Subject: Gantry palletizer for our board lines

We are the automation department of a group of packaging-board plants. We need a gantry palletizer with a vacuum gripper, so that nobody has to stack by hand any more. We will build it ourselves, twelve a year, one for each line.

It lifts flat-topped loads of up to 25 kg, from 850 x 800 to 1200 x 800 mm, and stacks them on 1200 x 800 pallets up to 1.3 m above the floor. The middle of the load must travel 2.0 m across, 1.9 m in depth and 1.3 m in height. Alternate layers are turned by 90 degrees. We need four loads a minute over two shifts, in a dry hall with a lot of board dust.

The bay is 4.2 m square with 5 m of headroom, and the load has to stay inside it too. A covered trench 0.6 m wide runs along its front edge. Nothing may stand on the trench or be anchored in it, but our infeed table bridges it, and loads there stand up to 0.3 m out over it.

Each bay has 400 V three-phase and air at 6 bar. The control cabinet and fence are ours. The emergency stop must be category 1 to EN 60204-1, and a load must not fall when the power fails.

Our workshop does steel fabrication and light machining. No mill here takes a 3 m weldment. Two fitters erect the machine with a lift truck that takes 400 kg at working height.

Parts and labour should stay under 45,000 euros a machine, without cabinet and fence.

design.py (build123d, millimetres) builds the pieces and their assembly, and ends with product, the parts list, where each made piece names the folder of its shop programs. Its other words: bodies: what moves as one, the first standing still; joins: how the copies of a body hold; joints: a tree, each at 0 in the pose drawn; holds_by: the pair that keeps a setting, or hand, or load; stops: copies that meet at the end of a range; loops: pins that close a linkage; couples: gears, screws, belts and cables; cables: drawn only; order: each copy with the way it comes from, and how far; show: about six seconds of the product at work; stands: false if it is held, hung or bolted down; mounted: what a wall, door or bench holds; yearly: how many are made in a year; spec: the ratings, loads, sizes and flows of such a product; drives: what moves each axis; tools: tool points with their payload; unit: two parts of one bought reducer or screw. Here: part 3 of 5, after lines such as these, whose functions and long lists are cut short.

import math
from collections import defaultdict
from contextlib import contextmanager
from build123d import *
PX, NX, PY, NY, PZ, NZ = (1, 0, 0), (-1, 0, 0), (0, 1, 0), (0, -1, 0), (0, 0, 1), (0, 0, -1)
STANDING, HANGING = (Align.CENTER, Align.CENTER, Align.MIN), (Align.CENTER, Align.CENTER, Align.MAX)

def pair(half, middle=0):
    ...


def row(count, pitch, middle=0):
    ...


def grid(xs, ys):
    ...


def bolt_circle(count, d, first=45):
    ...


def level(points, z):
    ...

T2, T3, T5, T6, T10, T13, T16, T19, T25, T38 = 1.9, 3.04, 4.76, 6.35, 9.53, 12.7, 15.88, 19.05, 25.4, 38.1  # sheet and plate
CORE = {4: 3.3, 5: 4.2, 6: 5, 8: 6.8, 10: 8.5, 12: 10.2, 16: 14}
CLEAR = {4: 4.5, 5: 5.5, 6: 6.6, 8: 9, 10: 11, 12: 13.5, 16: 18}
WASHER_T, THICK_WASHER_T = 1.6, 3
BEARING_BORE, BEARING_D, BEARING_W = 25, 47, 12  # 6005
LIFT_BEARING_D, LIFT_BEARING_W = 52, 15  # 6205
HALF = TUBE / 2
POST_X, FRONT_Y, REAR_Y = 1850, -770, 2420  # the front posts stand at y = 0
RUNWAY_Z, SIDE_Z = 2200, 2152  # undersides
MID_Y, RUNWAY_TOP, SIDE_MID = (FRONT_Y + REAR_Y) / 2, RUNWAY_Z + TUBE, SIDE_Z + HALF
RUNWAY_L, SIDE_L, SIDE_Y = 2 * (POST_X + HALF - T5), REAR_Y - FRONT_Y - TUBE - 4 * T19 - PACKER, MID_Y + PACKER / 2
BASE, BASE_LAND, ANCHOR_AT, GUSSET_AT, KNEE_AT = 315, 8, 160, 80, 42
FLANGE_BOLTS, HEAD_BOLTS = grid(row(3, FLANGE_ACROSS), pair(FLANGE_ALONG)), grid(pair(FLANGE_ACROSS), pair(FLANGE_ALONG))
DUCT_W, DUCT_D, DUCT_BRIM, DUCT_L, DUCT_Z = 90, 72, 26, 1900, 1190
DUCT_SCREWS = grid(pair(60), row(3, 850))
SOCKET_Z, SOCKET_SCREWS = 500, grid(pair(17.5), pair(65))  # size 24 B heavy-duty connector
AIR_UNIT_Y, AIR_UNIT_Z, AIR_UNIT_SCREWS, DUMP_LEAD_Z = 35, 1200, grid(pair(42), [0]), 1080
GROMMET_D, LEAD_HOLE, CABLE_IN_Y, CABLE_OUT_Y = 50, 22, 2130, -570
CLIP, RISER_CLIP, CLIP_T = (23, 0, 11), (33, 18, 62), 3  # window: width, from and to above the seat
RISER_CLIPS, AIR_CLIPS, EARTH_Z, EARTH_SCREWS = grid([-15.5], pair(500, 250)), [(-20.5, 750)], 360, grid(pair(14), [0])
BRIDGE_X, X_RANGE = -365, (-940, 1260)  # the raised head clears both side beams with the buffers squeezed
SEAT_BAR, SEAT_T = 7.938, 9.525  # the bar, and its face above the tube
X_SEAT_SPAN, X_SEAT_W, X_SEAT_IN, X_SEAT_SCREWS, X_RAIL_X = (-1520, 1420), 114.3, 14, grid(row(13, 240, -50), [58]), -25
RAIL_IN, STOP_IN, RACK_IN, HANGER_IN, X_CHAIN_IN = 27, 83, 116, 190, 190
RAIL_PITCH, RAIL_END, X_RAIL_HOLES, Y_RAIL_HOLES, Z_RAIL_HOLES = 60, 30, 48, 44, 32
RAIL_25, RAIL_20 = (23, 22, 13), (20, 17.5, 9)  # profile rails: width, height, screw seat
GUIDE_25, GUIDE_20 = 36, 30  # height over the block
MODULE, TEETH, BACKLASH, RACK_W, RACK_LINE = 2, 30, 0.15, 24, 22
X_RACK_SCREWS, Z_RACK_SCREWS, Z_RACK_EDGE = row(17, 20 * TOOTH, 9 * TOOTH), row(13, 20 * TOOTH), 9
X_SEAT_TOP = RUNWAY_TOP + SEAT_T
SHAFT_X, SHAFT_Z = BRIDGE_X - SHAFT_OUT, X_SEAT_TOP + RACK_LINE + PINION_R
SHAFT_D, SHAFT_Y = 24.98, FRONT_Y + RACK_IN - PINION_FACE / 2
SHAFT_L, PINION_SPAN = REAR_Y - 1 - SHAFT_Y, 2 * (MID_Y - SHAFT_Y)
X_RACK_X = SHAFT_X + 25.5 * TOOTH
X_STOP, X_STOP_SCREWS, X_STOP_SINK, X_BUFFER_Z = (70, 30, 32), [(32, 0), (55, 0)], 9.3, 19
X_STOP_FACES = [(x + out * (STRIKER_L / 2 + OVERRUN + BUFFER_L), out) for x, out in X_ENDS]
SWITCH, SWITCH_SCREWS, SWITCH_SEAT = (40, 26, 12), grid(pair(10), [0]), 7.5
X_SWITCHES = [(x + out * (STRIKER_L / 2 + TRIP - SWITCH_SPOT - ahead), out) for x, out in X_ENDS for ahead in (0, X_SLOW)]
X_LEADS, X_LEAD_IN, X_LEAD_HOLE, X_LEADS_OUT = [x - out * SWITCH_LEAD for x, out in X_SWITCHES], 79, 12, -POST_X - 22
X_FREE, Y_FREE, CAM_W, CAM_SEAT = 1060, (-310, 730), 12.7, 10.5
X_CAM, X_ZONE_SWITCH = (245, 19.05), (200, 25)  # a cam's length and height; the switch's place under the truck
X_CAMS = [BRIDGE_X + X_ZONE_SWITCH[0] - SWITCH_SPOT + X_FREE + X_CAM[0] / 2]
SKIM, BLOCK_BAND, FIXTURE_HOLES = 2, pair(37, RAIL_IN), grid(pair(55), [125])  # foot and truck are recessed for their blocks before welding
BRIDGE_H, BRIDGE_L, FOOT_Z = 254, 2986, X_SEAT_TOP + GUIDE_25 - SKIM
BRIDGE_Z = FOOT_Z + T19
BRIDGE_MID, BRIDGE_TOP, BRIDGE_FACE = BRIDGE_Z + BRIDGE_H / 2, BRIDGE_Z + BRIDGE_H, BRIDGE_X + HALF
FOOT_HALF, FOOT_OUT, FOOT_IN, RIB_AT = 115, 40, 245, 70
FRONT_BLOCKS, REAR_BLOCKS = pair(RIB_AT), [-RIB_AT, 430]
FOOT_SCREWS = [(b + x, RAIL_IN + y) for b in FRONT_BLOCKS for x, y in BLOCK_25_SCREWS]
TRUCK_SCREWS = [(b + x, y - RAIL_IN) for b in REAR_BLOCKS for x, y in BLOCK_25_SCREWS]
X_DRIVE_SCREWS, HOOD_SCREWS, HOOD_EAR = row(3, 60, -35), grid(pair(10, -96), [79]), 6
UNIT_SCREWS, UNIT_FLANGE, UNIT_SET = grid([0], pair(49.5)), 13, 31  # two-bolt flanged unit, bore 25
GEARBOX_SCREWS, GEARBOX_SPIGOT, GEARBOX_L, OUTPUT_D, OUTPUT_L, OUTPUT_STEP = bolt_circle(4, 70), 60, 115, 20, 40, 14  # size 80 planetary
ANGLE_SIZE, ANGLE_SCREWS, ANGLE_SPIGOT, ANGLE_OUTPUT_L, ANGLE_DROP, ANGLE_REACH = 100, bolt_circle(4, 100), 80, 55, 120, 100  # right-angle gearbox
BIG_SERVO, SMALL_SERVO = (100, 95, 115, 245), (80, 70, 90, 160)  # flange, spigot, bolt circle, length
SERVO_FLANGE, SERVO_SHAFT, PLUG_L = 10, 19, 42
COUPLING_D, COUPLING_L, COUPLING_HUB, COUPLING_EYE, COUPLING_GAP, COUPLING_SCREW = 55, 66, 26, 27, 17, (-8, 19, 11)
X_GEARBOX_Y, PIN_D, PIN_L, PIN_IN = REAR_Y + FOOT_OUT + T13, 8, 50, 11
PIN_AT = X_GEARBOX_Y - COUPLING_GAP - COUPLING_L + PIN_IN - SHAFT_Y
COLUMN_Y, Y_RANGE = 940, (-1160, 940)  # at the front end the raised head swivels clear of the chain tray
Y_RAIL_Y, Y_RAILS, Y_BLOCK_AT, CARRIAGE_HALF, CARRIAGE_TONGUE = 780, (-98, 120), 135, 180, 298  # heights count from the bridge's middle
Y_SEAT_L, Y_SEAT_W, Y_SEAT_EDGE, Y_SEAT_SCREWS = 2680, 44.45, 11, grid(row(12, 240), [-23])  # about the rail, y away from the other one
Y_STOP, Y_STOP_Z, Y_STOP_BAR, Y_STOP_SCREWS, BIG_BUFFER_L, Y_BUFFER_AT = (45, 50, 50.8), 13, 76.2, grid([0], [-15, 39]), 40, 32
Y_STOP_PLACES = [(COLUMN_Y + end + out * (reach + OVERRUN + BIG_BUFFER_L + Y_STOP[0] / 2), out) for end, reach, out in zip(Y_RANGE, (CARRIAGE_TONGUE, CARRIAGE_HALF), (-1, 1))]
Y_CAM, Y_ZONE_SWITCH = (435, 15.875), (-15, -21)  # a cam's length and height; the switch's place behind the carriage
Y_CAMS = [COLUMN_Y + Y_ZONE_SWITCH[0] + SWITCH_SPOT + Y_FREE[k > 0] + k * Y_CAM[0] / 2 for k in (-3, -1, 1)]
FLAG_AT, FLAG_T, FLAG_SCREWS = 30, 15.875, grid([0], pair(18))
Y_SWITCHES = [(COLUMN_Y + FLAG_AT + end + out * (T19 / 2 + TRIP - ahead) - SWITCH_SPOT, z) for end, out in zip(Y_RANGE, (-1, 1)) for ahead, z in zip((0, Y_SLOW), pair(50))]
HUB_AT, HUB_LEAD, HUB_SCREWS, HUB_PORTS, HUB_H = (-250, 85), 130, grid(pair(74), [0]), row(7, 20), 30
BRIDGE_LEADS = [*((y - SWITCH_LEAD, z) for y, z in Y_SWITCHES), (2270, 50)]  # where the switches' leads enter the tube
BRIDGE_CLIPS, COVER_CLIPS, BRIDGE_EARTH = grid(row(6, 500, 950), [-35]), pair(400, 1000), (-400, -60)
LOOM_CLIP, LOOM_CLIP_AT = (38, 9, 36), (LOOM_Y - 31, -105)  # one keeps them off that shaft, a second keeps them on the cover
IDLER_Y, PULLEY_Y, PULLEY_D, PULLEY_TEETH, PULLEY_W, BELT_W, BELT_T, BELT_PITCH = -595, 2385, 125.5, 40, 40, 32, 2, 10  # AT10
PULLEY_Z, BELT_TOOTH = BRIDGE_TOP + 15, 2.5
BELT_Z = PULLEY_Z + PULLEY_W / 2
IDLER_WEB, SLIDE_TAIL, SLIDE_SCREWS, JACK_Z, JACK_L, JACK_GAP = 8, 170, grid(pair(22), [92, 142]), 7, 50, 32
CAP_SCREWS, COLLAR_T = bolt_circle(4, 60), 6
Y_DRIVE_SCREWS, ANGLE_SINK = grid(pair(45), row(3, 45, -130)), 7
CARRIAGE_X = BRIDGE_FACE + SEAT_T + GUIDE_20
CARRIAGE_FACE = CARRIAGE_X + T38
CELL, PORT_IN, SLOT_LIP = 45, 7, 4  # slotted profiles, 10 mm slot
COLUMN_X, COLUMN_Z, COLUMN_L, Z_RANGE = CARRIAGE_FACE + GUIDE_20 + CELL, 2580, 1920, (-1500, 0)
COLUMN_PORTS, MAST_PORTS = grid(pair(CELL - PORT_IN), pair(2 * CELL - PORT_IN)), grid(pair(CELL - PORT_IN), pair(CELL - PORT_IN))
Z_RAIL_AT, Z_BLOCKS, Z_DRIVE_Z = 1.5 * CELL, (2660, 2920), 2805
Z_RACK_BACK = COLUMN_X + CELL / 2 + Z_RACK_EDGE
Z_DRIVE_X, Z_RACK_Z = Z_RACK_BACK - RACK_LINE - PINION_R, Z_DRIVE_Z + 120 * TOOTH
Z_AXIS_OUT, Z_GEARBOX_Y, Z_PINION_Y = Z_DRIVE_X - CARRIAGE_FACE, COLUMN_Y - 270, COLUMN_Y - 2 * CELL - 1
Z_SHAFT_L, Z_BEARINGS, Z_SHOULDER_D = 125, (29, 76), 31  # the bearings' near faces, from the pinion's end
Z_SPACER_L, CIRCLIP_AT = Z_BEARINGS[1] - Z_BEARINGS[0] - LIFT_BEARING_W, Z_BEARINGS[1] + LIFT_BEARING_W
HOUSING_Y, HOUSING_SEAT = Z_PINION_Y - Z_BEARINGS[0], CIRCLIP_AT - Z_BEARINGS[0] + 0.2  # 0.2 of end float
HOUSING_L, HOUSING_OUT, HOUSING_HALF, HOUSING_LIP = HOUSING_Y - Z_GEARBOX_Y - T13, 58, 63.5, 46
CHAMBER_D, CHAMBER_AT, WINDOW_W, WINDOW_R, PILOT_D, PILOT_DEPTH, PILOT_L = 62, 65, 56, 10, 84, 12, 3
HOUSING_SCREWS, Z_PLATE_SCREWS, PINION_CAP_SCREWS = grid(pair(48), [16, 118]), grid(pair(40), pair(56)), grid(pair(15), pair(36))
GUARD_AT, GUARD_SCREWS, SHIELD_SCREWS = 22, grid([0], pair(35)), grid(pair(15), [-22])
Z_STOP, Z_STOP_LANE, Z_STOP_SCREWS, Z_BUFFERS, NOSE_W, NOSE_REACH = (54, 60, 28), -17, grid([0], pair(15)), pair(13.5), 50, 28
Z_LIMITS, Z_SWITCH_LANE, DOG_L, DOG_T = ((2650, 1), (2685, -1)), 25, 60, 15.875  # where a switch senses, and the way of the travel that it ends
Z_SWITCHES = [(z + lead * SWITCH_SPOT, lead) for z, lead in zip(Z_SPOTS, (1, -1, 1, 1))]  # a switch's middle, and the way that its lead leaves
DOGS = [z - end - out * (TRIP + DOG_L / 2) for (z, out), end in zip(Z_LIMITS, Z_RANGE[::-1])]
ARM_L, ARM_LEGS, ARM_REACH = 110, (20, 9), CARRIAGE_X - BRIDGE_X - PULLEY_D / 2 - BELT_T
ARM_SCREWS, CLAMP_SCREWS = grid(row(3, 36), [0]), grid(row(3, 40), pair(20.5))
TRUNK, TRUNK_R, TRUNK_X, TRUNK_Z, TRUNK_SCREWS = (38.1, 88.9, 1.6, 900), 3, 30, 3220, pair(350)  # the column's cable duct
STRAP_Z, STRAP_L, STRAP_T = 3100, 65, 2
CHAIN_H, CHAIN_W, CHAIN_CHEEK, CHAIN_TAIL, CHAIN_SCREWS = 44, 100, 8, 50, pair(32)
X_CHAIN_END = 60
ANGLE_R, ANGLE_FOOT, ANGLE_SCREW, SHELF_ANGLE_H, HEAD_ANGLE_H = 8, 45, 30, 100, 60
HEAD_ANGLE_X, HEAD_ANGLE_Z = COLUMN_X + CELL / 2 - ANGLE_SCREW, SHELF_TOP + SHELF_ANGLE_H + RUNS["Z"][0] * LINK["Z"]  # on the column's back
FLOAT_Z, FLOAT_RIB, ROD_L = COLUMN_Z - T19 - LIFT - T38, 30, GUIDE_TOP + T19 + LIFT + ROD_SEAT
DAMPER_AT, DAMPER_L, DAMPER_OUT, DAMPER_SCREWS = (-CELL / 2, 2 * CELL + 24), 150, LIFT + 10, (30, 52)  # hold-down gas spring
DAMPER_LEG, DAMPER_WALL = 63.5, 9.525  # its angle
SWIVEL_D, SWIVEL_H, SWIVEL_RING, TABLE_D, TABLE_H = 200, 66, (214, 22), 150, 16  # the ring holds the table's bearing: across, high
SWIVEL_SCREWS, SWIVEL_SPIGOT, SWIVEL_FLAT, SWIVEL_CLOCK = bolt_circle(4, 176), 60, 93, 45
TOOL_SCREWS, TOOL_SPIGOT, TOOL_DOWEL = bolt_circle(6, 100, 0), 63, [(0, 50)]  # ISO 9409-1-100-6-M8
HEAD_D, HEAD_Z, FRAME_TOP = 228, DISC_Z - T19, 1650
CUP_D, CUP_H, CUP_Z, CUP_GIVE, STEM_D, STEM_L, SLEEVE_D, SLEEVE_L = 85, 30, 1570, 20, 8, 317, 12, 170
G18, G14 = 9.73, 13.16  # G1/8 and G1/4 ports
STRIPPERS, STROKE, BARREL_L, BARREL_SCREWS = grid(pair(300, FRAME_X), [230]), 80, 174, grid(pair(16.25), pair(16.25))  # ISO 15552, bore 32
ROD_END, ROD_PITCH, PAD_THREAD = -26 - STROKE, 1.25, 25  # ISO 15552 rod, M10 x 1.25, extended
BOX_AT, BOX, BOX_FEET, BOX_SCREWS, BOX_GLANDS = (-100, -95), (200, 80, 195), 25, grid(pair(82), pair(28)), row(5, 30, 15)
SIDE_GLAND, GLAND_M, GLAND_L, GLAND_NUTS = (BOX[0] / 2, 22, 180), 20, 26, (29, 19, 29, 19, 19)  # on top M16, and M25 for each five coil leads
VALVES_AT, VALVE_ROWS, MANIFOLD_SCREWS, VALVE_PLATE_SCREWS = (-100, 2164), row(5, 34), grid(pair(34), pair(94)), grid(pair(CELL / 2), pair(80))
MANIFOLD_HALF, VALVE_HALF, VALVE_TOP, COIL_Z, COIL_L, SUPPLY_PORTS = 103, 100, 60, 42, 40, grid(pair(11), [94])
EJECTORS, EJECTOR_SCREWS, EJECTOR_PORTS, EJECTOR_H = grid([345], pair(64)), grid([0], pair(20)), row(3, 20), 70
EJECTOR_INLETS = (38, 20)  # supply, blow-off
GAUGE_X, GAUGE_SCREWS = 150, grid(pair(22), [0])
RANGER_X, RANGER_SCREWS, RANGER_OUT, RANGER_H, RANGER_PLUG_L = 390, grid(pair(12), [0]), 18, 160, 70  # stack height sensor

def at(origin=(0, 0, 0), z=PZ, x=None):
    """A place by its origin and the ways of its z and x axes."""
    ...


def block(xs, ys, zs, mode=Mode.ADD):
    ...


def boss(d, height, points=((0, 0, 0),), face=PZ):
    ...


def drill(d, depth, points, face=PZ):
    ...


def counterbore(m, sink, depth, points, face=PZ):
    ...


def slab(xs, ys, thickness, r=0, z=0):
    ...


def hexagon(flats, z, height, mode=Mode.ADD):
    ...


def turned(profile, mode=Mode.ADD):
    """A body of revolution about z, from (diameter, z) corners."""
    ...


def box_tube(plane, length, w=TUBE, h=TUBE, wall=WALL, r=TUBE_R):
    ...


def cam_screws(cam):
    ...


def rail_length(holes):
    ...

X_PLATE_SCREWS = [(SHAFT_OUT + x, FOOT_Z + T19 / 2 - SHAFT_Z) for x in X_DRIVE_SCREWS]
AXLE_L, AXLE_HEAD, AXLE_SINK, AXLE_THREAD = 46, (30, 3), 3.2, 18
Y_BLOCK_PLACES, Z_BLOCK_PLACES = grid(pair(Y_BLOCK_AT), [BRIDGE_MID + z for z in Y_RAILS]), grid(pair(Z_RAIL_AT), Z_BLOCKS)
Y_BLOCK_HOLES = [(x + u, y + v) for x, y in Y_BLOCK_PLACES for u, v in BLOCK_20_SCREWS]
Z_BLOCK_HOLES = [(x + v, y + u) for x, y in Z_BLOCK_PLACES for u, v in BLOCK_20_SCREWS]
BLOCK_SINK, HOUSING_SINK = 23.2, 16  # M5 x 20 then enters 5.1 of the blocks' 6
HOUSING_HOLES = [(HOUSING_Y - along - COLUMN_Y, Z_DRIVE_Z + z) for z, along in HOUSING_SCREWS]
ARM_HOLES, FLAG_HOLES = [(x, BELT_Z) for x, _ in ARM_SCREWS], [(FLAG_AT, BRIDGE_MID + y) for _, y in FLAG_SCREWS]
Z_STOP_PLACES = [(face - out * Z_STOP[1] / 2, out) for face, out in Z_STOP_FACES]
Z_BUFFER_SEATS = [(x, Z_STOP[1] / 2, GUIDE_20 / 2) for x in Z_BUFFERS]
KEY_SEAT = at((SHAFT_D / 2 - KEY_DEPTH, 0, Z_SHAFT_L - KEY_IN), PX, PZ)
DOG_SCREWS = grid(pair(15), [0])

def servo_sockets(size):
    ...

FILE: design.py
def make_gas_spring_body():
    with BuildPart() as p:
        boss(22, DAMPER_L, face=NZ)
        boss(8, 19)
        turned([(0, -DAMPER_L), (10.06, -DAMPER_L), (10.06, 15 - DAMPER_L), (19.06, 15 - DAMPER_L), (19.06, -6), (0, -6)], Mode.SUBTRACT)
    return p.part


def make_gas_spring_rod():  # fitted 10 short of its free length
    piston = DAMPER_OUT + 25
    with BuildPart() as p:
        turned([(0, -10), (8, -10), (8, 0), (10, 0), (10, piston), (19, piston), (19, piston + 8), (0, piston + 8)])
    return p.part


SWIVEL_PORTS, SWIVEL_SWITCHES = [(x, SWIVEL_FLAT, -22) for x in pair(20)], [(SWIVEL_FLAT - 2.5, 0, z) for z in pair(7, -22)]
THROTTLE_L = 30


def swivel_bearing(play):
    low, high = 7 - SWIVEL_H - play, 23 - SWIVEL_H + play
    return [(110 + play, -SWIVEL_H - 1.5), (110 + play, low), (136 + play, low), (136 + play, high), (0, high)]


def make_swivel_case():
    ring, shoulder = SWIVEL_RING[0], SWIVEL_RING[1] - SWIVEL_H
    with BuildPart() as p:
        turned([(0, -SWIVEL_H), (ring - 4, -SWIVEL_H), (ring, 2 - SWIVEL_H), (ring, shoulder), (SWIVEL_D, shoulder), (SWIVEL_D, 0),
                (SWIVEL_SPIGOT - 0.04, 0), (SWIVEL_SPIGOT - 0.04, 4), (SWIVEL_SPIGOT - 2, 5), (0, 5)])
        flat, across = (SWIVEL_FLAT, SWIVEL_D), pair(SWIVEL_D / 4)
        block(across, flat, (shoulder, 0), Mode.SUBTRACT)  # for the ports
        block(flat, across, (shoulder, 0), Mode.SUBTRACT)
        for x, _, z in SWIVEL_SWITCHES:  # sensor grooves
            block((x, SWIVEL_D), across, pair(2.5, z), Mode.SUBTRACT)
        drill(G14, 11, SWIVEL_PORTS, PY)
        turned([(0, -SWIVEL_H - 1.5), *swivel_bearing(0.06)], Mode.SUBTRACT)
        counterbore(8, 16, SWIVEL_H, level(SWIVEL_SCREWS, -SWIVEL_H), NZ)
    return p.part


def make_swivel_table():
    low = -SWIVEL_H - TABLE_H
    with BuildPart() as p:
        turned([(0, low - 5), (TOOL_SPIGOT - 2, low - 5), (TOOL_SPIGOT - 0.04, low - 4), (TOOL_SPIGOT - 0.04, low), (TABLE_D, low), (TABLE_D, -SWIVEL_H - 1.5), *swivel_bearing(0)])
        drill(8, 12, level(TOOL_SCREWS + TOOL_DOWEL, low), NZ)
    return p.part


def make_flow_control():
    with BuildPart() as p:
        hexagon(17, 0, 6)
        turned([(0, -8), (G14, -8), (G14, 6), (16, 6), (16, THROTTLE_L), (0, THROTTLE_L)])
        boss(9, 16, [(0, 0, 20)], NX)  # needle
        drill(3.5, THROTTLE_L + 8, [(0, 0, THROTTLE_L)])
        drill(6.1, 12, [(0, 0, THROTTLE_L)])
    return p.part


def make_cylinder_switch():
    with BuildPart() as p:
        Box(26, 5, 6, align=STANDING)
        drill(2.5, 1, [(9, 0, 6)])  # its clamping screw
    return p.part


def make_cable_gland():
    with BuildPart() as p:
        hexagon(24, 0, 5)
        turned([(0, -8), (GLAND_M, -8), (GLAND_M, 5), (23, 5), (23, GLAND_L - 5), (17, GLAND_L), (0, GLAND_L)])
    return p.part


def make_duct_strap():  # its legs spring on over the duct's sides
    w, depth = TRUNK[:2]
    with BuildPart() as p:
        box_tube(Plane.XY.offset(STRAP_L / 2), STRAP_L, w + 2 * STRAP_T - 0.08, depth + 2 * STRAP_T, STRAP_T, TRUNK_R + STRAP_T)
        block(pair(w), (-depth, TRUNK_R - depth / 2), (0, STRAP_L), Mode.SUBTRACT)
    return p.part


def make_arm_cap():
    with BuildPart() as p:
        slab(pair(CELL / 2), pair(CELL / 2), 4, 2)
        boss(CORE[8] + 0.04, 10, face=NZ)
    return p.part


def make_plunger_sleeve():
    with BuildPart() as p:
        boss(SLEEVE_D, SLEEVE_L)
        hexagon(19, -5, 5)
        drill(STEM_D + 0.06, SLEEVE_L + 5, [(0, 0, SLEEVE_L)])
    return p.part


def make_plunger_stem():
    under = FRAME_TOP - CELL - CUP_Z
    with BuildPart() as p:
        boss(STEM_D, STEM_L)
        hexagon(13, 0, under - 5 - CUP_GIVE)
        boss(SLEEVE_D - 1, 16, [(0, 0, under + SLEEVE_L)])
        drill(4, STEM_L, [(0, 0, STEM_L)])
        drill(5, 8, [(0, 0, STEM_L)])
        drill(G18, 7.5, [(0, 0, 0)], NZ)
    return p.part


def make_suction_cup():
    with BuildPart() as p:
        turned([(4, 6), (4, -14), (20, -14), (CUP_D - 10, 5 - CUP_H), (CUP_D - 3, -CUP_H), (CUP_D, -CUP_H), (CUP_D - 3, 6 - CUP_H), (32, -13), (20, -5), (14, 0), (G18, 0), (G18, 6)])
    return p.part


FITTING_L = 22


def make_push_in_fitting():
    with BuildPart() as p:
        hexagon(11, 0, 6)
        turned([(0, -5), (5, -5), (5, 6), (12, 6), (12, FITTING_L), (0, FITTING_L)])
        drill(3.2, FITTING_L + 5, [(0, 0, FITTING_L)])
        drill(6.1, 12, [(0, 0, FITTING_L)])
    return p.part


def make_cylinder_barrel():
    with BuildPart() as p:
        slab(pair(22), pair(22), BARREL_L, 7)
        for z in (0, BARREL_L - 26):
            slab(pair(23.5), pair(23.5), 26, 4, z)
        for x, y in bolt_circle(4, 44, 0):  # sensor grooves
            block(pair(2.5, x), pair(2.5, y), (26, BARREL_L - 26), Mode.SUBTRACT)
        boss(30, 10, face=NZ)
        boss(12, 12, [(0, -23.5, z) for z in (13, BARREL_L - 13)], NY)
        drill(32, STROKE + 20, [(0, 0, STROKE + 55)])
        drill(12.06, 45, [(0, 0, 35)])
        drill(6, 16, level(BARREL_SCREWS, 0), NZ)
    return p.part


def make_cylinder_rod():
    with BuildPart() as p:
        turned([(0, ROD_END - 22), (10, ROD_END - 22), (10, ROD_END), (12, ROD_END), (12, 35), (31.94, 35), (31.94, 55), (0, 55)])
    return p.part


def make_junction_box():
    w, depth, h = BOX
    with BuildPart() as p:
        slab(pair(w / 2), pair(depth / 2), h, 4, BOX_FEET)
        for x in pair(w / 2):  # the lid's seam
            block(pair(1, x), pair(0.6, 18 - depth / 2), (BOX_FEET, BOX_FEET + h), Mode.SUBTRACT)
        drill(8, 2, [(x, -depth / 2, z) for x, z in grid(pair(w / 2 - 12), pair(h / 2 - 12, BOX_FEET + h / 2))], NY)
        boss(16, BOX_FEET, level(BOX_SCREWS, 0))
        for x, d in zip(BOX_GLANDS, GLAND_NUTS):
            boss(d, 24, [(x, 0, BOX_FEET + h)])
        drill(6, 15, level(BOX_SCREWS, 0), NZ)
        drill(GLAND_M, 11, [SIDE_GLAND], PX)
    return p.part


def make_valve_manifold():
    with BuildPart() as p:
        block(pair(42), pair(MANIFOLD_HALF), (0, 24))
        block(pair(26), pair(MANIFOLD_HALF), (0, VALVE_TOP - 12))  # end plates
        for y in VALVE_ROWS:
            block(pair(VALVE_HALF - 28), pair(16.5, y), (24, VALVE_TOP))
            block(pair(VALVE_HALF), pair(15, y), pair(14, COIL_Z))  # pilot heads
            boss(13, 14, [(x, y, VALVE_TOP) for x in pair(14)])
        boss(15, 14, level(SUPPLY_PORTS, VALVE_TOP - 12))  # two supply zones
        boss(18, 35, [(x, -MANIFOLD_HALF, 14) for x in pair(12)], NY)  # silencers
        drill(CLEAR[4], 24, level(MANIFOLD_SCREWS, 24))
    return p.part


def make_valve_coil():
    with BuildPart() as p:
        block((0, COIL_L), pair(16), pair(17))
        boss(20, 12, [(COIL_L, 0, 0)], PX)  # knurled nut
    return p.part


def make_valve_plug():  # EN 175301-803 form A
    with BuildPart() as p:
        slab((5, 35), pair(15), 28, 3, 17)
        boss(19, 18, [(35, 0, 32)], PX)
        drill(6, 2, [(20, 0, 45)])  # its screw
    return p.part


def make_ejector():
    with BuildPart() as p:
        block(pair(10), pair(26), (0, 6))
        slab(pair(35), pair(14), EJECTOR_H - 12, 3)
        boss(13, 12, [(x, 0, EJECTOR_H - 12) for x in EJECTOR_PORTS])
        boss(14, 12, [(-35, 0, z) for z in EJECTOR_INLETS], NX)
        boss(9, 6, [(20, -14, 25)], NY)  # to the vacuum sensor
        boss(20, 2, [(35, 0, 38)], PX)  # silencer
        drill(CLEAR[5], 6, level(EJECTOR_SCREWS, 6))
    return p.part


def make_vacuum_switch():
    with BuildPart() as p:
        slab(pair(30), pair(20), 10, 3)
        slab(pair(15), pair(18), 28, 3)
        drill(CLEAR[6], 10, level(GAUGE_SCREWS, 10))
    return p.part


def make_height_sensor():
    with BuildPart() as p:
        block(pair(22), (0, 4), (-15, 45))
        block(pair(14), (0, 2 * RANGER_OUT - 4), (30, 45))
        boss(18, RANGER_H - 35, [(0, RANGER_OUT, 25)])
        boss(12, 10, [(0, RANGER_OUT, RANGER_H)], NZ)
        drill(CLEAR[6], 4, [(x, 4, z) for x, z in RANGER_SCREWS], PY)
    return p.part


def make_sensor_plug():
    with BuildPart() as p:
        turned([(12, -8), (20, -8), (20, 45), (10, 55), (10, RANGER_PLUG_L), (0, RANGER_PLUG_L), (0, 0), (12, 0)])
    return p.part


def make_io_hub():
    with BuildPart() as p:
        slab(pair(81), pair(15), 18, 5)
        boss(14, HUB_H - 18, [(x, 0, 18) for x in HUB_PORTS])
        counterbore(4, 8, 18, level(HUB_SCREWS, 18))
    return p.part


def make_base_connector():
    with BuildPart() as p:
        slab(pair(23), pair(71), 5, 4)
        slab(pair(21), pair(59), 30, 4)
        block(pair(17), pair(54), (-12, 0))
        block(pair(17), pair(54), (18, 30), Mode.SUBTRACT)
        drill(4, 8, level(grid(pair(8), row(8, 13)), 18))
        drill(CLEAR[4], 5, level(SOCKET_SCREWS, 5))
    return p.part


AIR_OUTLETS, DUMP_PLUG = [(x, 42, 30) for x in pair(20)], (-14, -28, 104)


def make_air_unit():
    with BuildPart() as p:
        block(pair(50), pair(20), (0, 6))
        block(pair(34), pair(30), (0, 58))
        boss(42, 105, [(0, -30, 30)], NY)  # filter bowl
        boss(24, 45, [(0, 30, 30)], PY)  # regulator knob
        boss(13, 12, AIR_OUTLETS, NY)
        slab(pair(15, DUMP_PLUG[0]), pair(16), 60, 4, 58)  # the dump valve's coil and plug
        boss(14, 12, [DUMP_PLUG], PY)
        drill(20.96, 14, [(34, 0, 32)], PX)  # G1/2 inlet
        drill(CLEAR[4], 6, level(AIR_UNIT_SCREWS, 6))
    return p.part


def make_grommet(d, wall):
    lip = d + min(2.4, d / 8)
    with BuildPart() as p:
        turned([(d - 5, -wall - 2), (lip, -wall - 2), (lip, -wall), (d, -wall), (d, 0), (d + 8, 0), (d + 8, 2), (d - 5, 2)])
    return p.part


# ================================================================ where each copy goes, in the order of assembly
places, bodies, joins, joints, loops, order = defaultdict(list), defaultdict(list), [], [], [], []
benches = [order]  # all screws and nuts on moving links are set with thread locker


def copy(piece, body, place):
    places[piece].append(place)
    bodies[body].append(f"{piece}-{len(places[piece])}")
    return bodies[body][-1]


def step(names, way, travel):
    benches[-1].append({"put": names, "from": [round(v, 6) for v in way], "travel": travel} if benches[-1] else {"put": names})


def fit(piece, body, place, way=PZ, travel=60, **joined):
    """Puts one copy in from a way; weld=, press= and the like list the copies that it is joined to."""
    name = copy(piece, body, place)
    step([name], way, travel)
    joins.extend([name, other, how] for how, others in joined.items() for other in others)
    return name


def fit_unit(parts, way, travel):
    names = [copy(*part) for part in parts]
    step(names, way, travel)
    return names


def fasten(piece, body, place, points, face=PZ, travel=None):
    """Screws, nuts or washers on points of a placed piece; each comes in along its own axis."""
    spots = [place * at(p, face) for p in points]
    length = int(piece.rpartition("x")[2]) if "screw" in piece else 15
    return fit_unit([(piece, body, s) for s in spots], Plane(spots[0]).z_dir, travel or length + 2)


@contextmanager
def aside(name, way, travel):
    benches.append([])
    yield
    steps = benches.pop()
    first = not benches[-1]
    benches[-1] += [{"group": name, "steps": steps}, {"put": ["@" + name]} if first else {"put": ["@" + name], "from": way, "travel": travel}]


def joint(name, kind, on, moves, where, axis, **words):
    joints.append({"name": name, "type": kind, "on": on, "moves": moves, "at": list(where), "axis": list(axis), **words})


def point(place, p):
    return (place * Pos(*p)).position


def slot_nuts(body, place, points, face, slot, way, travel):
    """Slid in from the profile's end, the farthest first."""
    for p in sorted(points, key=lambda p: point(place, p).dot(Vector(way))):
        fit("Slot nut", body, place * at(p, face, slot), way, travel)


def fit_clip(piece, body, place, nut_under=0):
    fit(piece, body, place, Plane(place).z_dir, 20)
    fasten("Cap screw M4x10", body, place, [(0, 0, CLIP_T)])
    if nut_under:
        fasten("Nut M4", body, place, [(0, 0, -nut_under)], NZ)


def fit_lug(body, place):
    fit("Earth lug", body, place, Plane(place).z_dir, 15)
    fasten("Cap screw M6x10", body, place, [(0, 0, 1)])
    return place


def fit_switch(body, place, piece="Proximity switch"):
    fit(piece, body, place, Plane(place).z_dir, 15)
    fasten("Cap screw M4x16", body, place, level(SWITCH_SCREWS, SWITCH_SEAT))
    return place


def fit_padded_switch(body, seat):
    place = seat * Pos(0, 0, SEAT_T)
    fit("Switch pad", body, seat, Plane(seat).z_dir, 15)
    fit("Proximity switch", body, place, Plane(seat).z_dir, 15)
    fasten("Cap screw M4x25", body, place, level(SWITCH_SCREWS, SWITCH_SEAT))
    return place


def fit_cam(piece, size, body, place):
    fit(piece, body, place, Plane(place).z_dir, 25)
    fasten("Cap screw M4x16", body, place, level(cam_screws(size), CAM_SEAT))


def lay_bed(piece, body, place, on):
    name = copy(piece, body, place)
    benches[-1].append({"put": [name], "in_place": "poured"})
    joins.append([name, on, "glue"])
    return name


def fit_bearing(kind, place, inner, outer, way, travel):
    return fit_unit([(f"{kind} inner ring", inner, place), (f"{kind} outer ring", outer, place)], way, travel)


def fit_post(piece, x, y):
    sx, sy = math.copysign(1, x), 1 if y else -1
    base = fit("Base plate", "frame", Location((x, y, 0), math.degrees(math.atan2(sy, sx)) - 45))
    post = fit(piece, "frame", at((x, y, 0)), weld=[base])
    for side in pair(GUSSET_AT):
        fit("Foot gusset", "frame", at((x + sx * HALF, y + side, T16), (0, -sx, 0), (sx, 0, 0)), (sx, 0, 0), 110, weld=[base, post])
        fit("Foot gusset", "frame", at((x + side, y + sy * HALF, T16), (sy, 0, 0), (0, sy, 0)), (0, sy, 0), 110, weld=[base, post])
    return post


def fit_runway(piece, y, inward):
    tube = fit(piece, "frame", at((0, y, RUNWAY_Z + HALF)))
    flanges = []
    for side in (-1, 1):
        fit("Runway cap", "frame", at((side * RUNWAY_L / 2, y, RUNWAY_Z + HALF), (side, 0, 0)), (side, 0, 0), weld=[tube])
        flanges.append(fit("Runway flange", "frame", at((side * POST_X, y + inward * HALF, SIDE_MID), (0, inward, 0)), (0, inward, 0), weld=[tube]))
    return tube, flanges


def fit_servo(kind, size, screw, body, rotor, place, hub):
    back = -Plane(place).z_dir
    case, shaft = fit_unit([(f"{kind} case", body, place), (f"{kind} rotor", rotor, place)], back, 60)
    joins.append([shaft, hub, "clamp"])
    fasten(screw, body, place, level(bolt_circle(4, size[2]), -SERVO_FLANGE), NZ)
    fasten("Motor plug", body, place, servo_sockets(size), travel=12)
    joint(rotor, "hinge", body, rotor, place.position, -back)
    return [case, shaft]


# ---------------------------------------------------------------- frame: MAG-welded, painted, then bolted together
RUNWAYS = [(FRONT_Y, 1), (REAR_Y, -1)]
with aside("rear portal", PZ, 100):
    posts = [fit_post("Cable post", -POST_X, REAR_Y), fit_post("Rear post", POST_X, REAR_Y)]
    with aside("rear runway", PZ, 150):
        runway, flanges = fit_runway("Rear runway", REAR_Y, -1)
    joins += [[other, post, "weld"] for post, flange in zip(posts, flanges) for other in (runway, flange)]
    EARTH_PAD = at((-POST_X, REAR_Y + HALF, EARTH_Z), PY)
    fit("Earth pad", "frame", EARTH_PAD, PY, weld=["Cable post-1"])
for hand, x in zip(("Left", "Right"), pair(POST_X)):
    with aside(f"{hand.lower()} front post", PZ, 100):
        post = fit_post("Front post", x, 0)
        fit("Post head", "frame", at((x, 0, SIDE_Z - 2 * T19)), weld=[post])
    with aside(f"{hand.lower()} side beam", (0, -0.6, 0.8), 300):
        beam = fit(f"{hand} beam", "frame", at((x, SIDE_Y, SIDE_MID)))
        fit("Beam pad", "frame", at((x, 0, SIDE_Z - T19)), NZ, weld=[beam])
        for end in (-1, 1):
            fit("Beam flange", "frame", at((x, SIDE_Y + end * SIDE_L / 2, SIDE_MID), (0, end, 0)), (0, end, 0), weld=[beam])
    order[-1] = {"put": order[-1]["put"], "path": [[0, -30, 0], [0, 0, 400]]}
    fasten("Cap screw M16x35", "frame", at((x, 0, SIDE_Z - 2 * T19)), level(HEAD_BOLTS, 0), NZ)
    fasten("Cap screw M16x35", "frame", at((x, SIDE_Y + SIDE_L / 2, SIDE_MID), NY), level(FLANGE_BOLTS, 0))
    fit("Flange packer", "frame", at((x, FRONT_Y + HALF + T19, SIDE_MID), PY), NY)
with aside("front runway", NY, 200):
    runway, flanges = fit_runway("Front runway", FRONT_Y, 1)
    for flange, x in zip(flanges, pair(POST_X)):
        for side in pair(KNEE_AT, x):
            fit("Knee", "frame", at((side, FRONT_Y + HALF, RUNWAY_Z), PX, NY), NZ, 120, weld=[runway, flange])
for x in pair(POST_X):
    fasten("Cap screw M16x40", "frame", at((x, SIDE_Y - SIDE_L / 2, SIDE_MID), PY), level(FLANGE_BOLTS, 0))

DUCT = at((-POST_X, REAR_Y + HALF, DUCT_Z))
SOCKET = at((-POST_X - DUCT_W / 2, REAR_Y + HALF + DUCT_D / 2, SOCKET_Z), NX, NY)
AIR_UNIT = at((-POST_X - HALF, REAR_Y + AIR_UNIT_Y, AIR_UNIT_Z), NX, NY)
DUMP_LEAD = DUCT * at((-DUCT_W / 2, DUCT_D / 2, DUMP_LEAD_Z - DUCT_Z), NX, NY)
frame_lugs = [fit_lug("frame", EARTH_PAD * at(p, PZ, NY)) for p in level(EARTH_SCREWS, T10)]
for x, z in RISER_CLIPS:
    fit_clip("Bundle clip", "frame", DUCT * at((x, 0, z), PY))
fit_clip("Cable clip", "frame", AIR_UNIT * Pos(*AIR_CLIPS[0]))
with aside("post duct", PY, 120):
    fit("Post duct", "frame", DUCT)
    fit("Base connector", "frame", SOCKET, NX)
    fasten("Cap screw M4x12", "frame", SOCKET, level(SOCKET_SCREWS, 5))
    fasten("Nut M4", "frame", SOCKET, level(SOCKET_SCREWS, -T2), NZ)
    fit("Duct grommet", "frame", DUMP_LEAD, NX, 20)
fasten("Cap screw M4x10", "frame", DUCT, [(x, T2, z) for x, z in DUCT_SCREWS], PY)
fit("Air unit", "frame", AIR_UNIT, NX)
fasten("Cap screw M4x12", "frame", AIR_UNIT, level(AIR_UNIT_SCREWS, 6))
for side, y in ((-1, CABLE_IN_Y), (1, CABLE_OUT_Y)):
    fit("Grommet", "frame", at((side * HALF - POST_X, y, SIDE_MID), (side, 0, 0)), (side, 0, 0), 20)

LEADS_OUT = at((X_LEADS_OUT, REAR_Y + HALF, RUNWAY_TOP - HALF / 2), PY)
fit("Runway grommet", "frame", LEADS_OUT, PY, 20)

# ---------------------------------------------------------------- X guides
for (y, inward), blocks, end, bar in zip(RUNWAYS, (FRONT_BLOCKS, REAR_BLOCKS), ("Front", "Rear"), ("X seat", "Rear seat")):
    seat = at((0, y, RUNWAY_TOP))
    fit(bar, "frame", seat, glue=[lay_bed(f"{end} bed", "frame", seat, f"{end} runway-1")])
    fasten("Button screw M6x16", "frame", seat, [(u, inward * v, SEAT_T) for u, v in X_SEAT_SCREWS])
    rail, rack = at((X_RAIL_X, y + inward * RAIL_IN, X_SEAT_TOP)), at((X_RACK_X, y + inward * RACK_IN, X_SEAT_TOP))
    fit("X rail", "frame", rail)
    fasten("Cap screw M6x20", "frame", rail, [(x, 0, RAIL_25[2]) for x in row(X_RAIL_HOLES, RAIL_PITCH)])
    for x in blocks:
        fit("Flanged block", "bridge", rail * Pos(BRIDGE_X - X_RAIL_X + x, 0), PX, 2000)
    fit("X rack", "frame", rack)
    fasten("Cap screw M6x20", "frame", rack, [(x, 0, -SEAT_BAR) for x in X_RACK_SCREWS], NZ)
    for face, out in X_STOP_FACES:
        stop = at((face, y + inward * STOP_IN, X_SEAT_TOP), PZ, (out, 0, 0))
        fit("X stop", "frame", stop)
        fasten("Cap screw M8x30", "frame", stop, level(X_STOP_SCREWS, X_STOP[2] - X_STOP_SINK))
        fasten("Small buffer", "frame", stop, [(0, 0, X_BUFFER_Z)], NX)
x_switches = [fit_switch("frame", at((x, REAR_Y - STOP_IN, X_SEAT_TOP), PZ, (out, 0, 0))) for x, out in X_SWITCHES]
fasten("Seat grommet", "frame", at((0, REAR_Y - X_LEAD_IN, X_SEAT_TOP)), [(x, 0, 0) for x in X_LEADS])
for x in X_CAMS:
    fit_cam("X cam", X_CAM, "frame", at((x, REAR_Y + X_ZONE_SWITCH[1], RUNWAY_TOP)))

# ---------------------------------------------------------------- bridge
FOOT, TRUCK, CROSS_SHAFT = at((BRIDGE_X, FRONT_Y, FOOT_Z)), at((BRIDGE_X, REAR_Y, FOOT_Z)), at((SHAFT_X, SHAFT_Y, SHAFT_Z), PY)
Y_STOPS = [(at((BRIDGE_FACE, y, BRIDGE_MID + Y_STOP_Z), PX), out) for y, out in Y_STOP_PLACES]
HANGERS = [(y, 1 if y > MID_Y else -1) for y in row(4, (REAR_Y - FRONT_Y - 2 * HANGER_IN - T13) / 3, MID_Y)]
with aside("bridge", PZ, 300):
    tube = fit("Bridge tube", "bridge", at((BRIDGE_X, 0, BRIDGE_MID)))
    for piece, place, (y, inward) in zip(("Bridge foot", "Bridge truck"), (FOOT, TRUCK), RUNWAYS):
        out, end_y = (0, -inward, 0), MID_Y - inward * BRIDGE_L / 2
        foot = fit(piece, "bridge", place, NZ, weld=[tube])
        end = fit("Bridge end", "bridge", at((BRIDGE_X, end_y, BRIDGE_MID), out), out, 160, weld=[tube, foot])
        for x in pair(RIB_AT, BRIDGE_X):
            fit("Bridge rib", "bridge", at((x, end_y - inward * T10, BRIDGE_Z), (-inward, 0, 0), out), out, 150, weld=[end, foot])
        fit("Striker", "bridge", place * Pos(0, inward * STOP_IN), NZ, weld=[foot])
    fit("Chain pad", "bridge", FOOT * Pos(X_CHAIN_END, X_CHAIN_IN, -T10), NZ, weld=["Bridge foot-1"])
    fit("Truck rib", "bridge", at((BRIDGE_FACE, REAR_Y - 120, BRIDGE_Z), NY), PX, 400, weld=[tube, foot])
    for pad, _ in Y_STOPS:
        fit("Stop pad", "bridge", pad, PX, weld=[tube])
    for y, _ in HANGERS:
        fit("Hanger", "bridge", at((SHAFT_X, y + T13 / 2, SHAFT_Z), NY), NX, weld=[tube])
    JACK = at((BRIDGE_X, IDLER_Y + SLIDE_TAIL, BRIDGE_TOP))
    fit("Jack block", "bridge", JACK * Pos(0, JACK_GAP), weld=[tube])

    units = [at((SHAFT_X, y + out * T13 / 2, SHAFT_Z), (0, out, 0)) for y, out in HANGERS]
    for unit in units:
        fit_unit([("Bearing unit housing", "bridge", unit), ("Bearing unit insert", "X pinion", unit)], Plane(unit).z_dir, 40)
        fasten("Cap screw M10x25", "bridge", unit, level(UNIT_SCREWS, UNIT_FLANGE))
    cross_shaft = fit("Cross shaft", "X pinion", CROSS_SHAFT, PY, 3200)
    for unit in units:
        fasten("Set screw M6x6", "X pinion", unit, [(-SHAFT_D / 2 - 6, 0, UNIT_SET)], NX)
    for y, inward in ((SHAFT_Y, 1), (SHAFT_Y + PINION_SPAN, -1)):
        place = at((SHAFT_X, y, SHAFT_Z), (0, inward, 0))
        bush = fit("Locking bush", "X pinion", place, (0, -inward, 0), 200, clamp=[cross_shaft])
        fit("Pinion", "X pinion", place, (0, -inward, 0), 200, clamp=[bush])
    x_zone_switch = fit_padded_switch("bridge", TRUCK * at((*X_ZONE_SWITCH, 0), NZ, NX))
for place, plate, (_, inward), blocks in zip((FOOT, TRUCK), ("Bridge foot-1", "Bridge truck-1"), RUNWAYS, (FRONT_BLOCKS, REAR_BLOCKS)):
    for x in blocks:
        lay_bed("Block bed", "bridge", place * Pos(x, inward * RAIL_IN, SKIM), plate)
fasten("Washer M8", "bridge", FOOT, level(FOOT_SCREWS, T19))
fasten("Cap screw M8x30", "bridge", FOOT, level(FOOT_SCREWS, T19 + WASHER_T))
fasten("Cap screw M8x30", "bridge", TRUCK, level(TRUCK_SCREWS, T19))
for piece, place, y, inward in (("Front hood", FOOT, SHAFT_Y, 1), ("Rear hood", TRUCK, SHAFT_Y + PINION_SPAN, -1)):
    fit(piece, "bridge", at((SHAFT_X, y, SHAFT_Z)), PZ, 80)
    fasten("Wide washer M6", "bridge", place, [(u, inward * v, T19 + HOOD_EAR) for u, v in HOOD_SCREWS])
    fasten("Cap screw M6x16", "bridge", place, [(u, inward * v, T19 + HOOD_EAR + WASHER_T) for u, v in HOOD_SCREWS])


def fit_drive(axis, body, kinds, plate_place, face, shaft, plate_t=T13):
    """Drive plate, gearbox, coupling and servo, built on the bench and pushed onto the pinion's shaft."""
    (plate, coupling, gearbox, servo), motor, ahead, output = kinds, face * Pos(0, 0, -GEARBOX_L), Plane(face).z_dir, f"{axis} pinion"
    hubs = [face * Pos(0, 0, COUPLING_GAP), face * at((0, 0, COUPLING_GAP + COUPLING_L), NZ)]
    with aside(f"{axis} drive", list(-ahead), 120):
        fit(plate, body, plate_place)
        _, out, hub = fit_unit([(f"{gearbox} case", body, face), (f"{gearbox} output", output, face), (f"{gearbox} input", f"{axis} rotor", motor)], -ahead, 60)
        fasten("Cap screw M6x25", body, face, level(GEARBOX_SCREWS, plate_t))
        near, _, far = fit_unit([("Coupling hub", output, hubs[0]), ("Coupling spider", output, hubs[0] * Pos(0, 0, COUPLING_HUB)), (coupling, output, hubs[1])], ahead, 60)
        joins.extend([[near, out, "clamp"], [far, shaft, "clamp"]])
        parts = fit_servo(servo, BIG_SERVO, "Cap screw M8x25", body, f"{axis} rotor", motor, hub)
    for place in hubs:
        fasten("Cap screw M6x20", output, place, [COUPLING_SCREW], NX, 60)
    joint(output, "hinge", body, output, face.position, ahead)
    return motor, parts, [hub, out]


X_GEARBOX = at((SHAFT_X, X_GEARBOX_Y, SHAFT_Z), NY)
X_MOTOR, x_servo, x_gears = fit_drive("X", "bridge", ("X drive plate", "Pinned coupling", "Gearbox", "Servo"), X_GEARBOX, X_GEARBOX, cross_shaft)
fasten("Washer M8", "bridge", X_GEARBOX, level(X_PLATE_SCREWS, 0), NZ)
fasten("Cap screw M8x30", "bridge", X_GEARBOX, level(X_PLATE_SCREWS, -WASHER_T), NZ)
fit("Cross pin", "X pinion", CROSS_SHAFT * at((-PIN_L / 2, 0, PIN_AT), PX), NX, press=["Pinned coupling-1", cross_shaft])

for z, bed, along in zip(Y_RAILS, ("Lower bed", "Upper bed"), (NY, PY)):
    seat, rail = at((BRIDGE_FACE, Y_RAIL_Y, BRIDGE_MID + z), PX, along), at((BRIDGE_FACE + SEAT_T, Y_RAIL_Y, BRIDGE_MID + z), PX)
    fit("Y seat", "bridge", seat, PX, glue=[lay_bed(bed, "bridge", seat, tube)])
    fasten("Button screw M6x16", "bridge", seat, level(Y_SEAT_SCREWS, SEAT_T))
    guide = fit("Y rail", "bridge", rail, PX)
    fasten("Cap screw M5x16", "bridge", rail, [(x, 0, RAIL_20[2]) for x in row(Y_RAIL_HOLES, RAIL_PITCH)])
    fit("Cover strip", "bridge", rail * Pos(0, 0, RAIL_20[1]), PX, glue=[guide])
    for y in pair(Y_BLOCK_AT, COLUMN_Y - Y_RAIL_Y):
        order.append({"put": [copy("Narrow block", "carriage", rail * Pos(y, 0))], "path": [[0, rail_length(Y_RAIL_HOLES) / 2 + 50 - y, 0], [500, 0, 0]]})
for pad, out in Y_STOPS:
    stop = pad * Pos(0, 0, T19)
    fit("Y stop", "bridge", stop, PX)
    fasten("Cap screw M8x35", "bridge", stop, level(Y_STOP_SCREWS, T19), travel=70)
    fasten("Large buffer", "bridge", stop, [(-out * Y_STOP[0] / 2, 0, Y_BUFFER_AT)], (-out, 0, 0), 70)
y_switches = [fit_padded_switch("bridge", at((BRIDGE_FACE, y, BRIDGE_MID + z), PX)) for y, z in Y_SWITCHES]
for y in Y_CAMS:
    fit_cam("Y cam", Y_CAM, "bridge", at((BRIDGE_FACE, y, BRIDGE_MID + Y_ZONE_SWITCH[1]), PX))
BRIDGE_HUB = at((BRIDGE_X - HALF, HUB_AT[0], BRIDGE_MID + HUB_AT[1]), NX)
fit("IO hub", "bridge", BRIDGE_HUB, NX)
fasten("Cap screw M4x16", "bridge", BRIDGE_HUB, level(HUB_SCREWS, 10))
LEADS_IN = [at((BRIDGE_FACE, y, BRIDGE_MID + z), PX) for y, z in BRIDGE_LEADS]
fit_unit([("Lead grommet", "bridge", place) for place in LEADS_IN], PX, 17)
fasten("Small grommet", "bridge", BRIDGE_HUB, [(HUB_LEAD, 0, 0)])
BRIDGE_BACK = at((BRIDGE_X - HALF, 0, BRIDGE_MID), NX, PZ)
for y, z in BRIDGE_CLIPS:
    fit_clip("Cable clip", "bridge", BRIDGE_BACK * Pos(z, y))
fit_clip("Loom clip", "bridge", at((BRIDGE_X - HALF, LOOM_CLIP_AT[0], BRIDGE_MID + LOOM_CLIP_AT[1]), NX))
bridge_lugs = [fit_lug("bridge", BRIDGE_BACK * at((BRIDGE_EARTH[1] + z, BRIDGE_EARTH[0], 0), PZ, NY)) for z, _ in EARTH_SCREWS]

# ---------------------------------------------------------------- carriage
CARRIAGE, BELT_ARM = at((CARRIAGE_X, COLUMN_Y, 0), PX), at((CARRIAGE_X - ARM_REACH, COLUMN_Y, BELT_Z), NY)
with aside("carriage", PX, 200):
    fit("Carriage plate", "carriage", CARRIAGE)
    for y, z in Z_BLOCK_PLACES:
        fit("Narrow block", "carriage", at((CARRIAGE_FACE + GUIDE_20, COLUMN_Y + y, z), NX, PZ), PX)
    fasten("Cap screw M5x20", "carriage", CARRIAGE, level(Z_BLOCK_HOLES, BLOCK_SINK), NZ, 50)
    fit("Belt arm", "carriage", BELT_ARM, NX)
    fit("Switch flag", "carriage", CARRIAGE * at((FLAG_AT, BRIDGE_MID, 0), NZ), NX)
    fasten("Cap screw M6x30", "carriage", CARRIAGE, level(ARM_HOLES + FLAG_HOLES, T19), travel=50)
    for z, out in Z_STOP_PLACES:
        stop = CARRIAGE * at((Z_STOP_LANE, z, T38), PZ, (out, 0, 0))
        fit("Z stop", "carriage", stop, PX)
        fasten("Cap screw M8x35", "carriage", stop, level(Z_STOP_SCREWS, Z_STOP[2] - 8.5))
        fasten("Small buffer", "carriage", stop, Z_BUFFER_SEATS, PY)
    z_switches = [fit_switch("carriage", CARRIAGE * at((Z_SWITCH_LANE, z, T38), PZ, (0, -lead, 0))) for z, lead in Z_SWITCHES]
    y_zone_switch = fit_padded_switch("carriage", CARRIAGE * at((Y_ZONE_SWITCH[0], BRIDGE_MID + Y_ZONE_SWITCH[1], 0), NZ))
fasten("Cap screw M5x20", "carriage", CARRIAGE, level(Y_BLOCK_HOLES, T38 - BLOCK_SINK), travel=50)

# ---------------------------------------------------------------- column: raised into its blocks and propped until its drive is in
AXIS = at((COLUMN_X, COLUMN_Y, 0))
COLUMN, DAMPER = AXIS * Pos(0, 0, COLUMN_Z), AXIS * Pos(*DAMPER_AT, FLOAT_Z + T38 + DAMPER_OUT + DAMPER_L)
DAMPER_ANGLE, COLUMN_DUCT = DAMPER * at((0, 2 * CELL - DAMPER_AT[1], 0), PZ, PY), AXIS * Pos(TRUNK_X, 2 * CELL + TRUNK[1] / 2)
HEAD_ANGLE, ANGLE_HOLES = at((HEAD_ANGLE_X, COLUMN_Y + 2 * CELL, HEAD_ANGLE_Z), PY), grid([ANGLE_SCREW], CHAIN_SCREWS)
with aside("column", NZ, 2050):
    fit("Column", "column", COLUMN)
    for y in pair(Z_RAIL_AT, COLUMN_Y):
        rail = at((COLUMN_X - CELL, y, COLUMN_Z + COLUMN_L / 2), NX, PZ)
        fit("Rail slot bar", "column", rail * Pos(0, 0, -SLOT_LIP), PZ, COLUMN_L)
        fit("Z rail", "column", rail, NX)
        fasten("Cap screw M5x20", "column", rail, [(x, 0, RAIL_20[2]) for x in row(Z_RAIL_HOLES, RAIL_PITCH)])
    rack = at((Z_RACK_BACK, COLUMN_Y - 2 * CELL - RACK_W / 2, Z_RACK_Z), NX, PZ)
    fit("Rack slot bar", "column", AXIS * at((CELL / 2, SLOT_LIP - 2 * CELL, Z_RACK_Z), NY, PZ), PZ, COLUMN_L)
    fit("Z rack", "column", rack, NY)
    fasten("Cap screw M6x25", "column", rack, [(x, 10 - RACK_W / 2, Z_RACK_EDGE) for x in Z_RACK_SCREWS], NY)
    for z, way in zip(DOGS, (NZ, PZ)):
        dog = AXIS * at((-CELL, CELL / 2, z), NX, PZ)
        slot_nuts("column", dog, level(DOG_SCREWS, 0), PZ, PX, way, 400)
        fit("Z dog", "column", dog, NX)
        fasten("Cap screw M6x20", "column", dog, level(DOG_SCREWS, DOG_T - 6.5))
    slot_nuts("column", DAMPER_ANGLE, [(0, 0, z) for z in DAMPER_SCREWS], PX, PZ, NZ, 300)
    fit("Damper angle", "column", DAMPER_ANGLE, PY)
    fasten("Cap screw M6x20", "column", DAMPER_ANGLE, [(DAMPER_WALL, 0, z) for z in DAMPER_SCREWS], PX)
    slot_nuts("column", AXIS, [(CELL / 2, 2 * CELL, TRUNK_Z + z) for z in TRUNK_SCREWS], PY, PZ, PZ, COLUMN_L)
    slot_nuts("column", HEAD_ANGLE, level(ANGLE_HOLES, 0), PZ, PY, PZ, COLUMN_L / 2)
    duct = fit("Column duct", "column", COLUMN_DUCT * Pos(0, 0, TRUNK_Z), PY)
    fasten("Cap screw M6x12", "column", AXIS, [(CELL / 2, 2 * CELL + TRUNK[2], TRUNK_Z + z) for z in TRUNK_SCREWS], PY, 110)
    fit("Duct strap", "column", COLUMN_DUCT * Pos(0, 0, STRAP_Z), PY, 110, clamp=[duct])
fit("Column cap", "column", COLUMN * Pos(0, 0, COLUMN_L))
fasten("Cap screw M8x40", "column", COLUMN, level(COLUMN_PORTS, COLUMN_L + T19))

Z_PINION, HOUSING, Z_GEARBOX = (at((Z_DRIVE_X, y, Z_DRIVE_Z), NY) for y in (Z_PINION_Y, HOUSING_Y, Z_GEARBOX_Y + T13))
with aside("Z pinion unit", NY, 200):
    z_shaft = fit("Pinion shaft", "Z pinion", Z_PINION)
    fit("Pinion cap", "carriage", HOUSING * Pos(0, 0, -T3), NY, 110)
    for along in Z_BEARINGS:
        inner, _ = fit_bearing("Lift bearing", Z_PINION * Pos(0, 0, along), "Z pinion", "carriage", NY, 110)
        joins.append([inner, z_shaft, "press"])
        if along == Z_BEARINGS[0]:
            fit("Bearing spacer", "Z pinion", Z_PINION * Pos(0, 0, along + LIFT_BEARING_W), NY, 110)
    benches[-1].append({"put": [copy("Circlip", "Z pinion", Z_PINION * Pos(0, 0, CIRCLIP_AT))], "in_place": "opened"})
    fit("Key", "Z pinion", Z_PINION * KEY_SEAT, PX, 15)
    fit("Pinion housing", "carriage", HOUSING, NY, 110)
    fasten("Cap screw M5x12", "carriage", HOUSING, level(PINION_CAP_SCREWS, -T3), NZ)
fasten("Cap screw M10x40", "carriage", CARRIAGE, level(HOUSING_HOLES, HOUSING_SINK), NZ, 60)
Z_MOTOR, z_servo, z_gears = fit_drive("Z", "carriage", ("Z drive plate", "Coupling", "Lift gearbox", "Lift servo"), Z_GEARBOX, at((Z_DRIVE_X, Z_GEARBOX_Y, Z_DRIVE_Z), PY, NX), z_shaft, T13 + PILOT_L)
fasten("Cap screw M6x25", "carriage", Z_GEARBOX, level(Z_PLATE_SCREWS, T13))
GUARD = at((Z_DRIVE_X + HOUSING_OUT, HOUSING_Y - GUARD_AT, Z_DRIVE_Z), PX)
fit("Pinion guard", "carriage", GUARD, PX)
fasten("Button screw M6x12", "carriage", GUARD, level(GUARD_SCREWS, T2))
for z, way, outside in ((HOUSING_HALF, PZ, T2), (-HOUSING_HALF - T2, NZ, 0)):
    place = at((Z_DRIVE_X, HOUSING_Y, Z_DRIVE_Z + z))
    fit("Pinion shield", "carriage", place, way, 20)
    fasten("Cap screw M4x10", "carriage", place, level(SHIELD_SCREWS, outside), way)

# ---------------------------------------------------------------- Y drive, belt and cover
Y_GEARBOX, SLIDE, IDLER = at((BRIDGE_X, PULLEY_Y, BRIDGE_TOP)), at((BRIDGE_X, IDLER_Y, BRIDGE_TOP)), at((BRIDGE_X, IDLER_Y, PULLEY_Z))
Y_MOTOR = Y_GEARBOX * at((0, ANGLE_REACH, -ANGLE_DROP), NY, PZ)
with aside("Y drive", PZ, 200):
    fit("Y drive plate", "bridge", Y_GEARBOX)
    _, y_out, y_hub = fit_unit([("Angle gearbox case", "bridge", Y_GEARBOX), ("Angle gearbox output", "Y pulley", Y_GEARBOX), ("Angle gearbox input", "Y rotor", Y_MOTOR)], NZ, 60)
    fasten("Cap screw M8x20", "bridge", Y_GEARBOX, level(ANGLE_SCREWS, T13 - ANGLE_SINK))
    y_servo = fit_servo("Small servo", SMALL_SERVO, "Cap screw M5x20", "bridge", "Y rotor", Y_MOTOR, y_hub)
    pulley = fit("Drive pulley", "Y pulley", at((BRIDGE_X, PULLEY_Y, PULLEY_Z)))
    fit("Locking bush", "Y pulley", at((BRIDGE_X, PULLEY_Y, PULLEY_Z)), clamp=[y_out, pulley])
fasten("Cap screw M8x20", "bridge", Y_GEARBOX, level(Y_DRIVE_SCREWS, T13))
with aside("idler slide", PZ, 60):
    fit("Idler slide", "bridge", SLIDE)
    fit("Idler axle", "bridge", SLIDE * Pos(0, 0, AXLE_SINK - AXLE_HEAD[1]), NZ)
fasten("Thick washer M6", "bridge", SLIDE, level(SLIDE_SCREWS, T13))
fasten("Cap screw M6x25", "bridge", SLIDE, level(SLIDE_SCREWS, T13 + THICK_WASHER_T))
fit("Idler spacer", "bridge", SLIDE * Pos(0, 0, T13))
with aside("idler", PZ, 60):
    idler = fit("Idler", "idler", IDLER)
    for z in (IDLER_WEB, IDLER_WEB + BEARING_W):
        _, outer = fit_bearing("Bearing", IDLER * Pos(0, 0, z), "bridge", "idler", PZ, 50)
        joins.append([outer, idler, "press"])
    fit("Bearing cap", "idler", IDLER * Pos(0, 0, PULLEY_W - IDLER_WEB))
    fasten("Cap screw M4x12", "idler", IDLER, level(CAP_SCREWS, PULLEY_W - IDLER_WEB + T3))
fit("End collar", "bridge", IDLER * Pos(0, 0, PULLEY_W - IDLER_WEB))
fasten("Cap screw M8x20", "bridge", IDLER, [(0, 0, PULLEY_W - IDLER_WEB + COLLAR_T)])
order.append({"put": [copy("Belt", "bridge", at((BRIDGE_X, (IDLER_Y + PULLEY_Y) / 2, BELT_Z)))], "in_place": "wound"})
CLAMP = at(BELT_ARM.position, NX)
fit("Belt clamp", "carriage", CLAMP, NX, 30)
fasten("Cap screw M5x20", "carriage", CLAMP, level(CLAMP_SCREWS, 10))
fasten("Jack screw M8x50", "bridge", JACK, [(0, JACK_L, JACK_Z)], PY)  # tensions the belt to 1600 N a strand, the drive's peak force
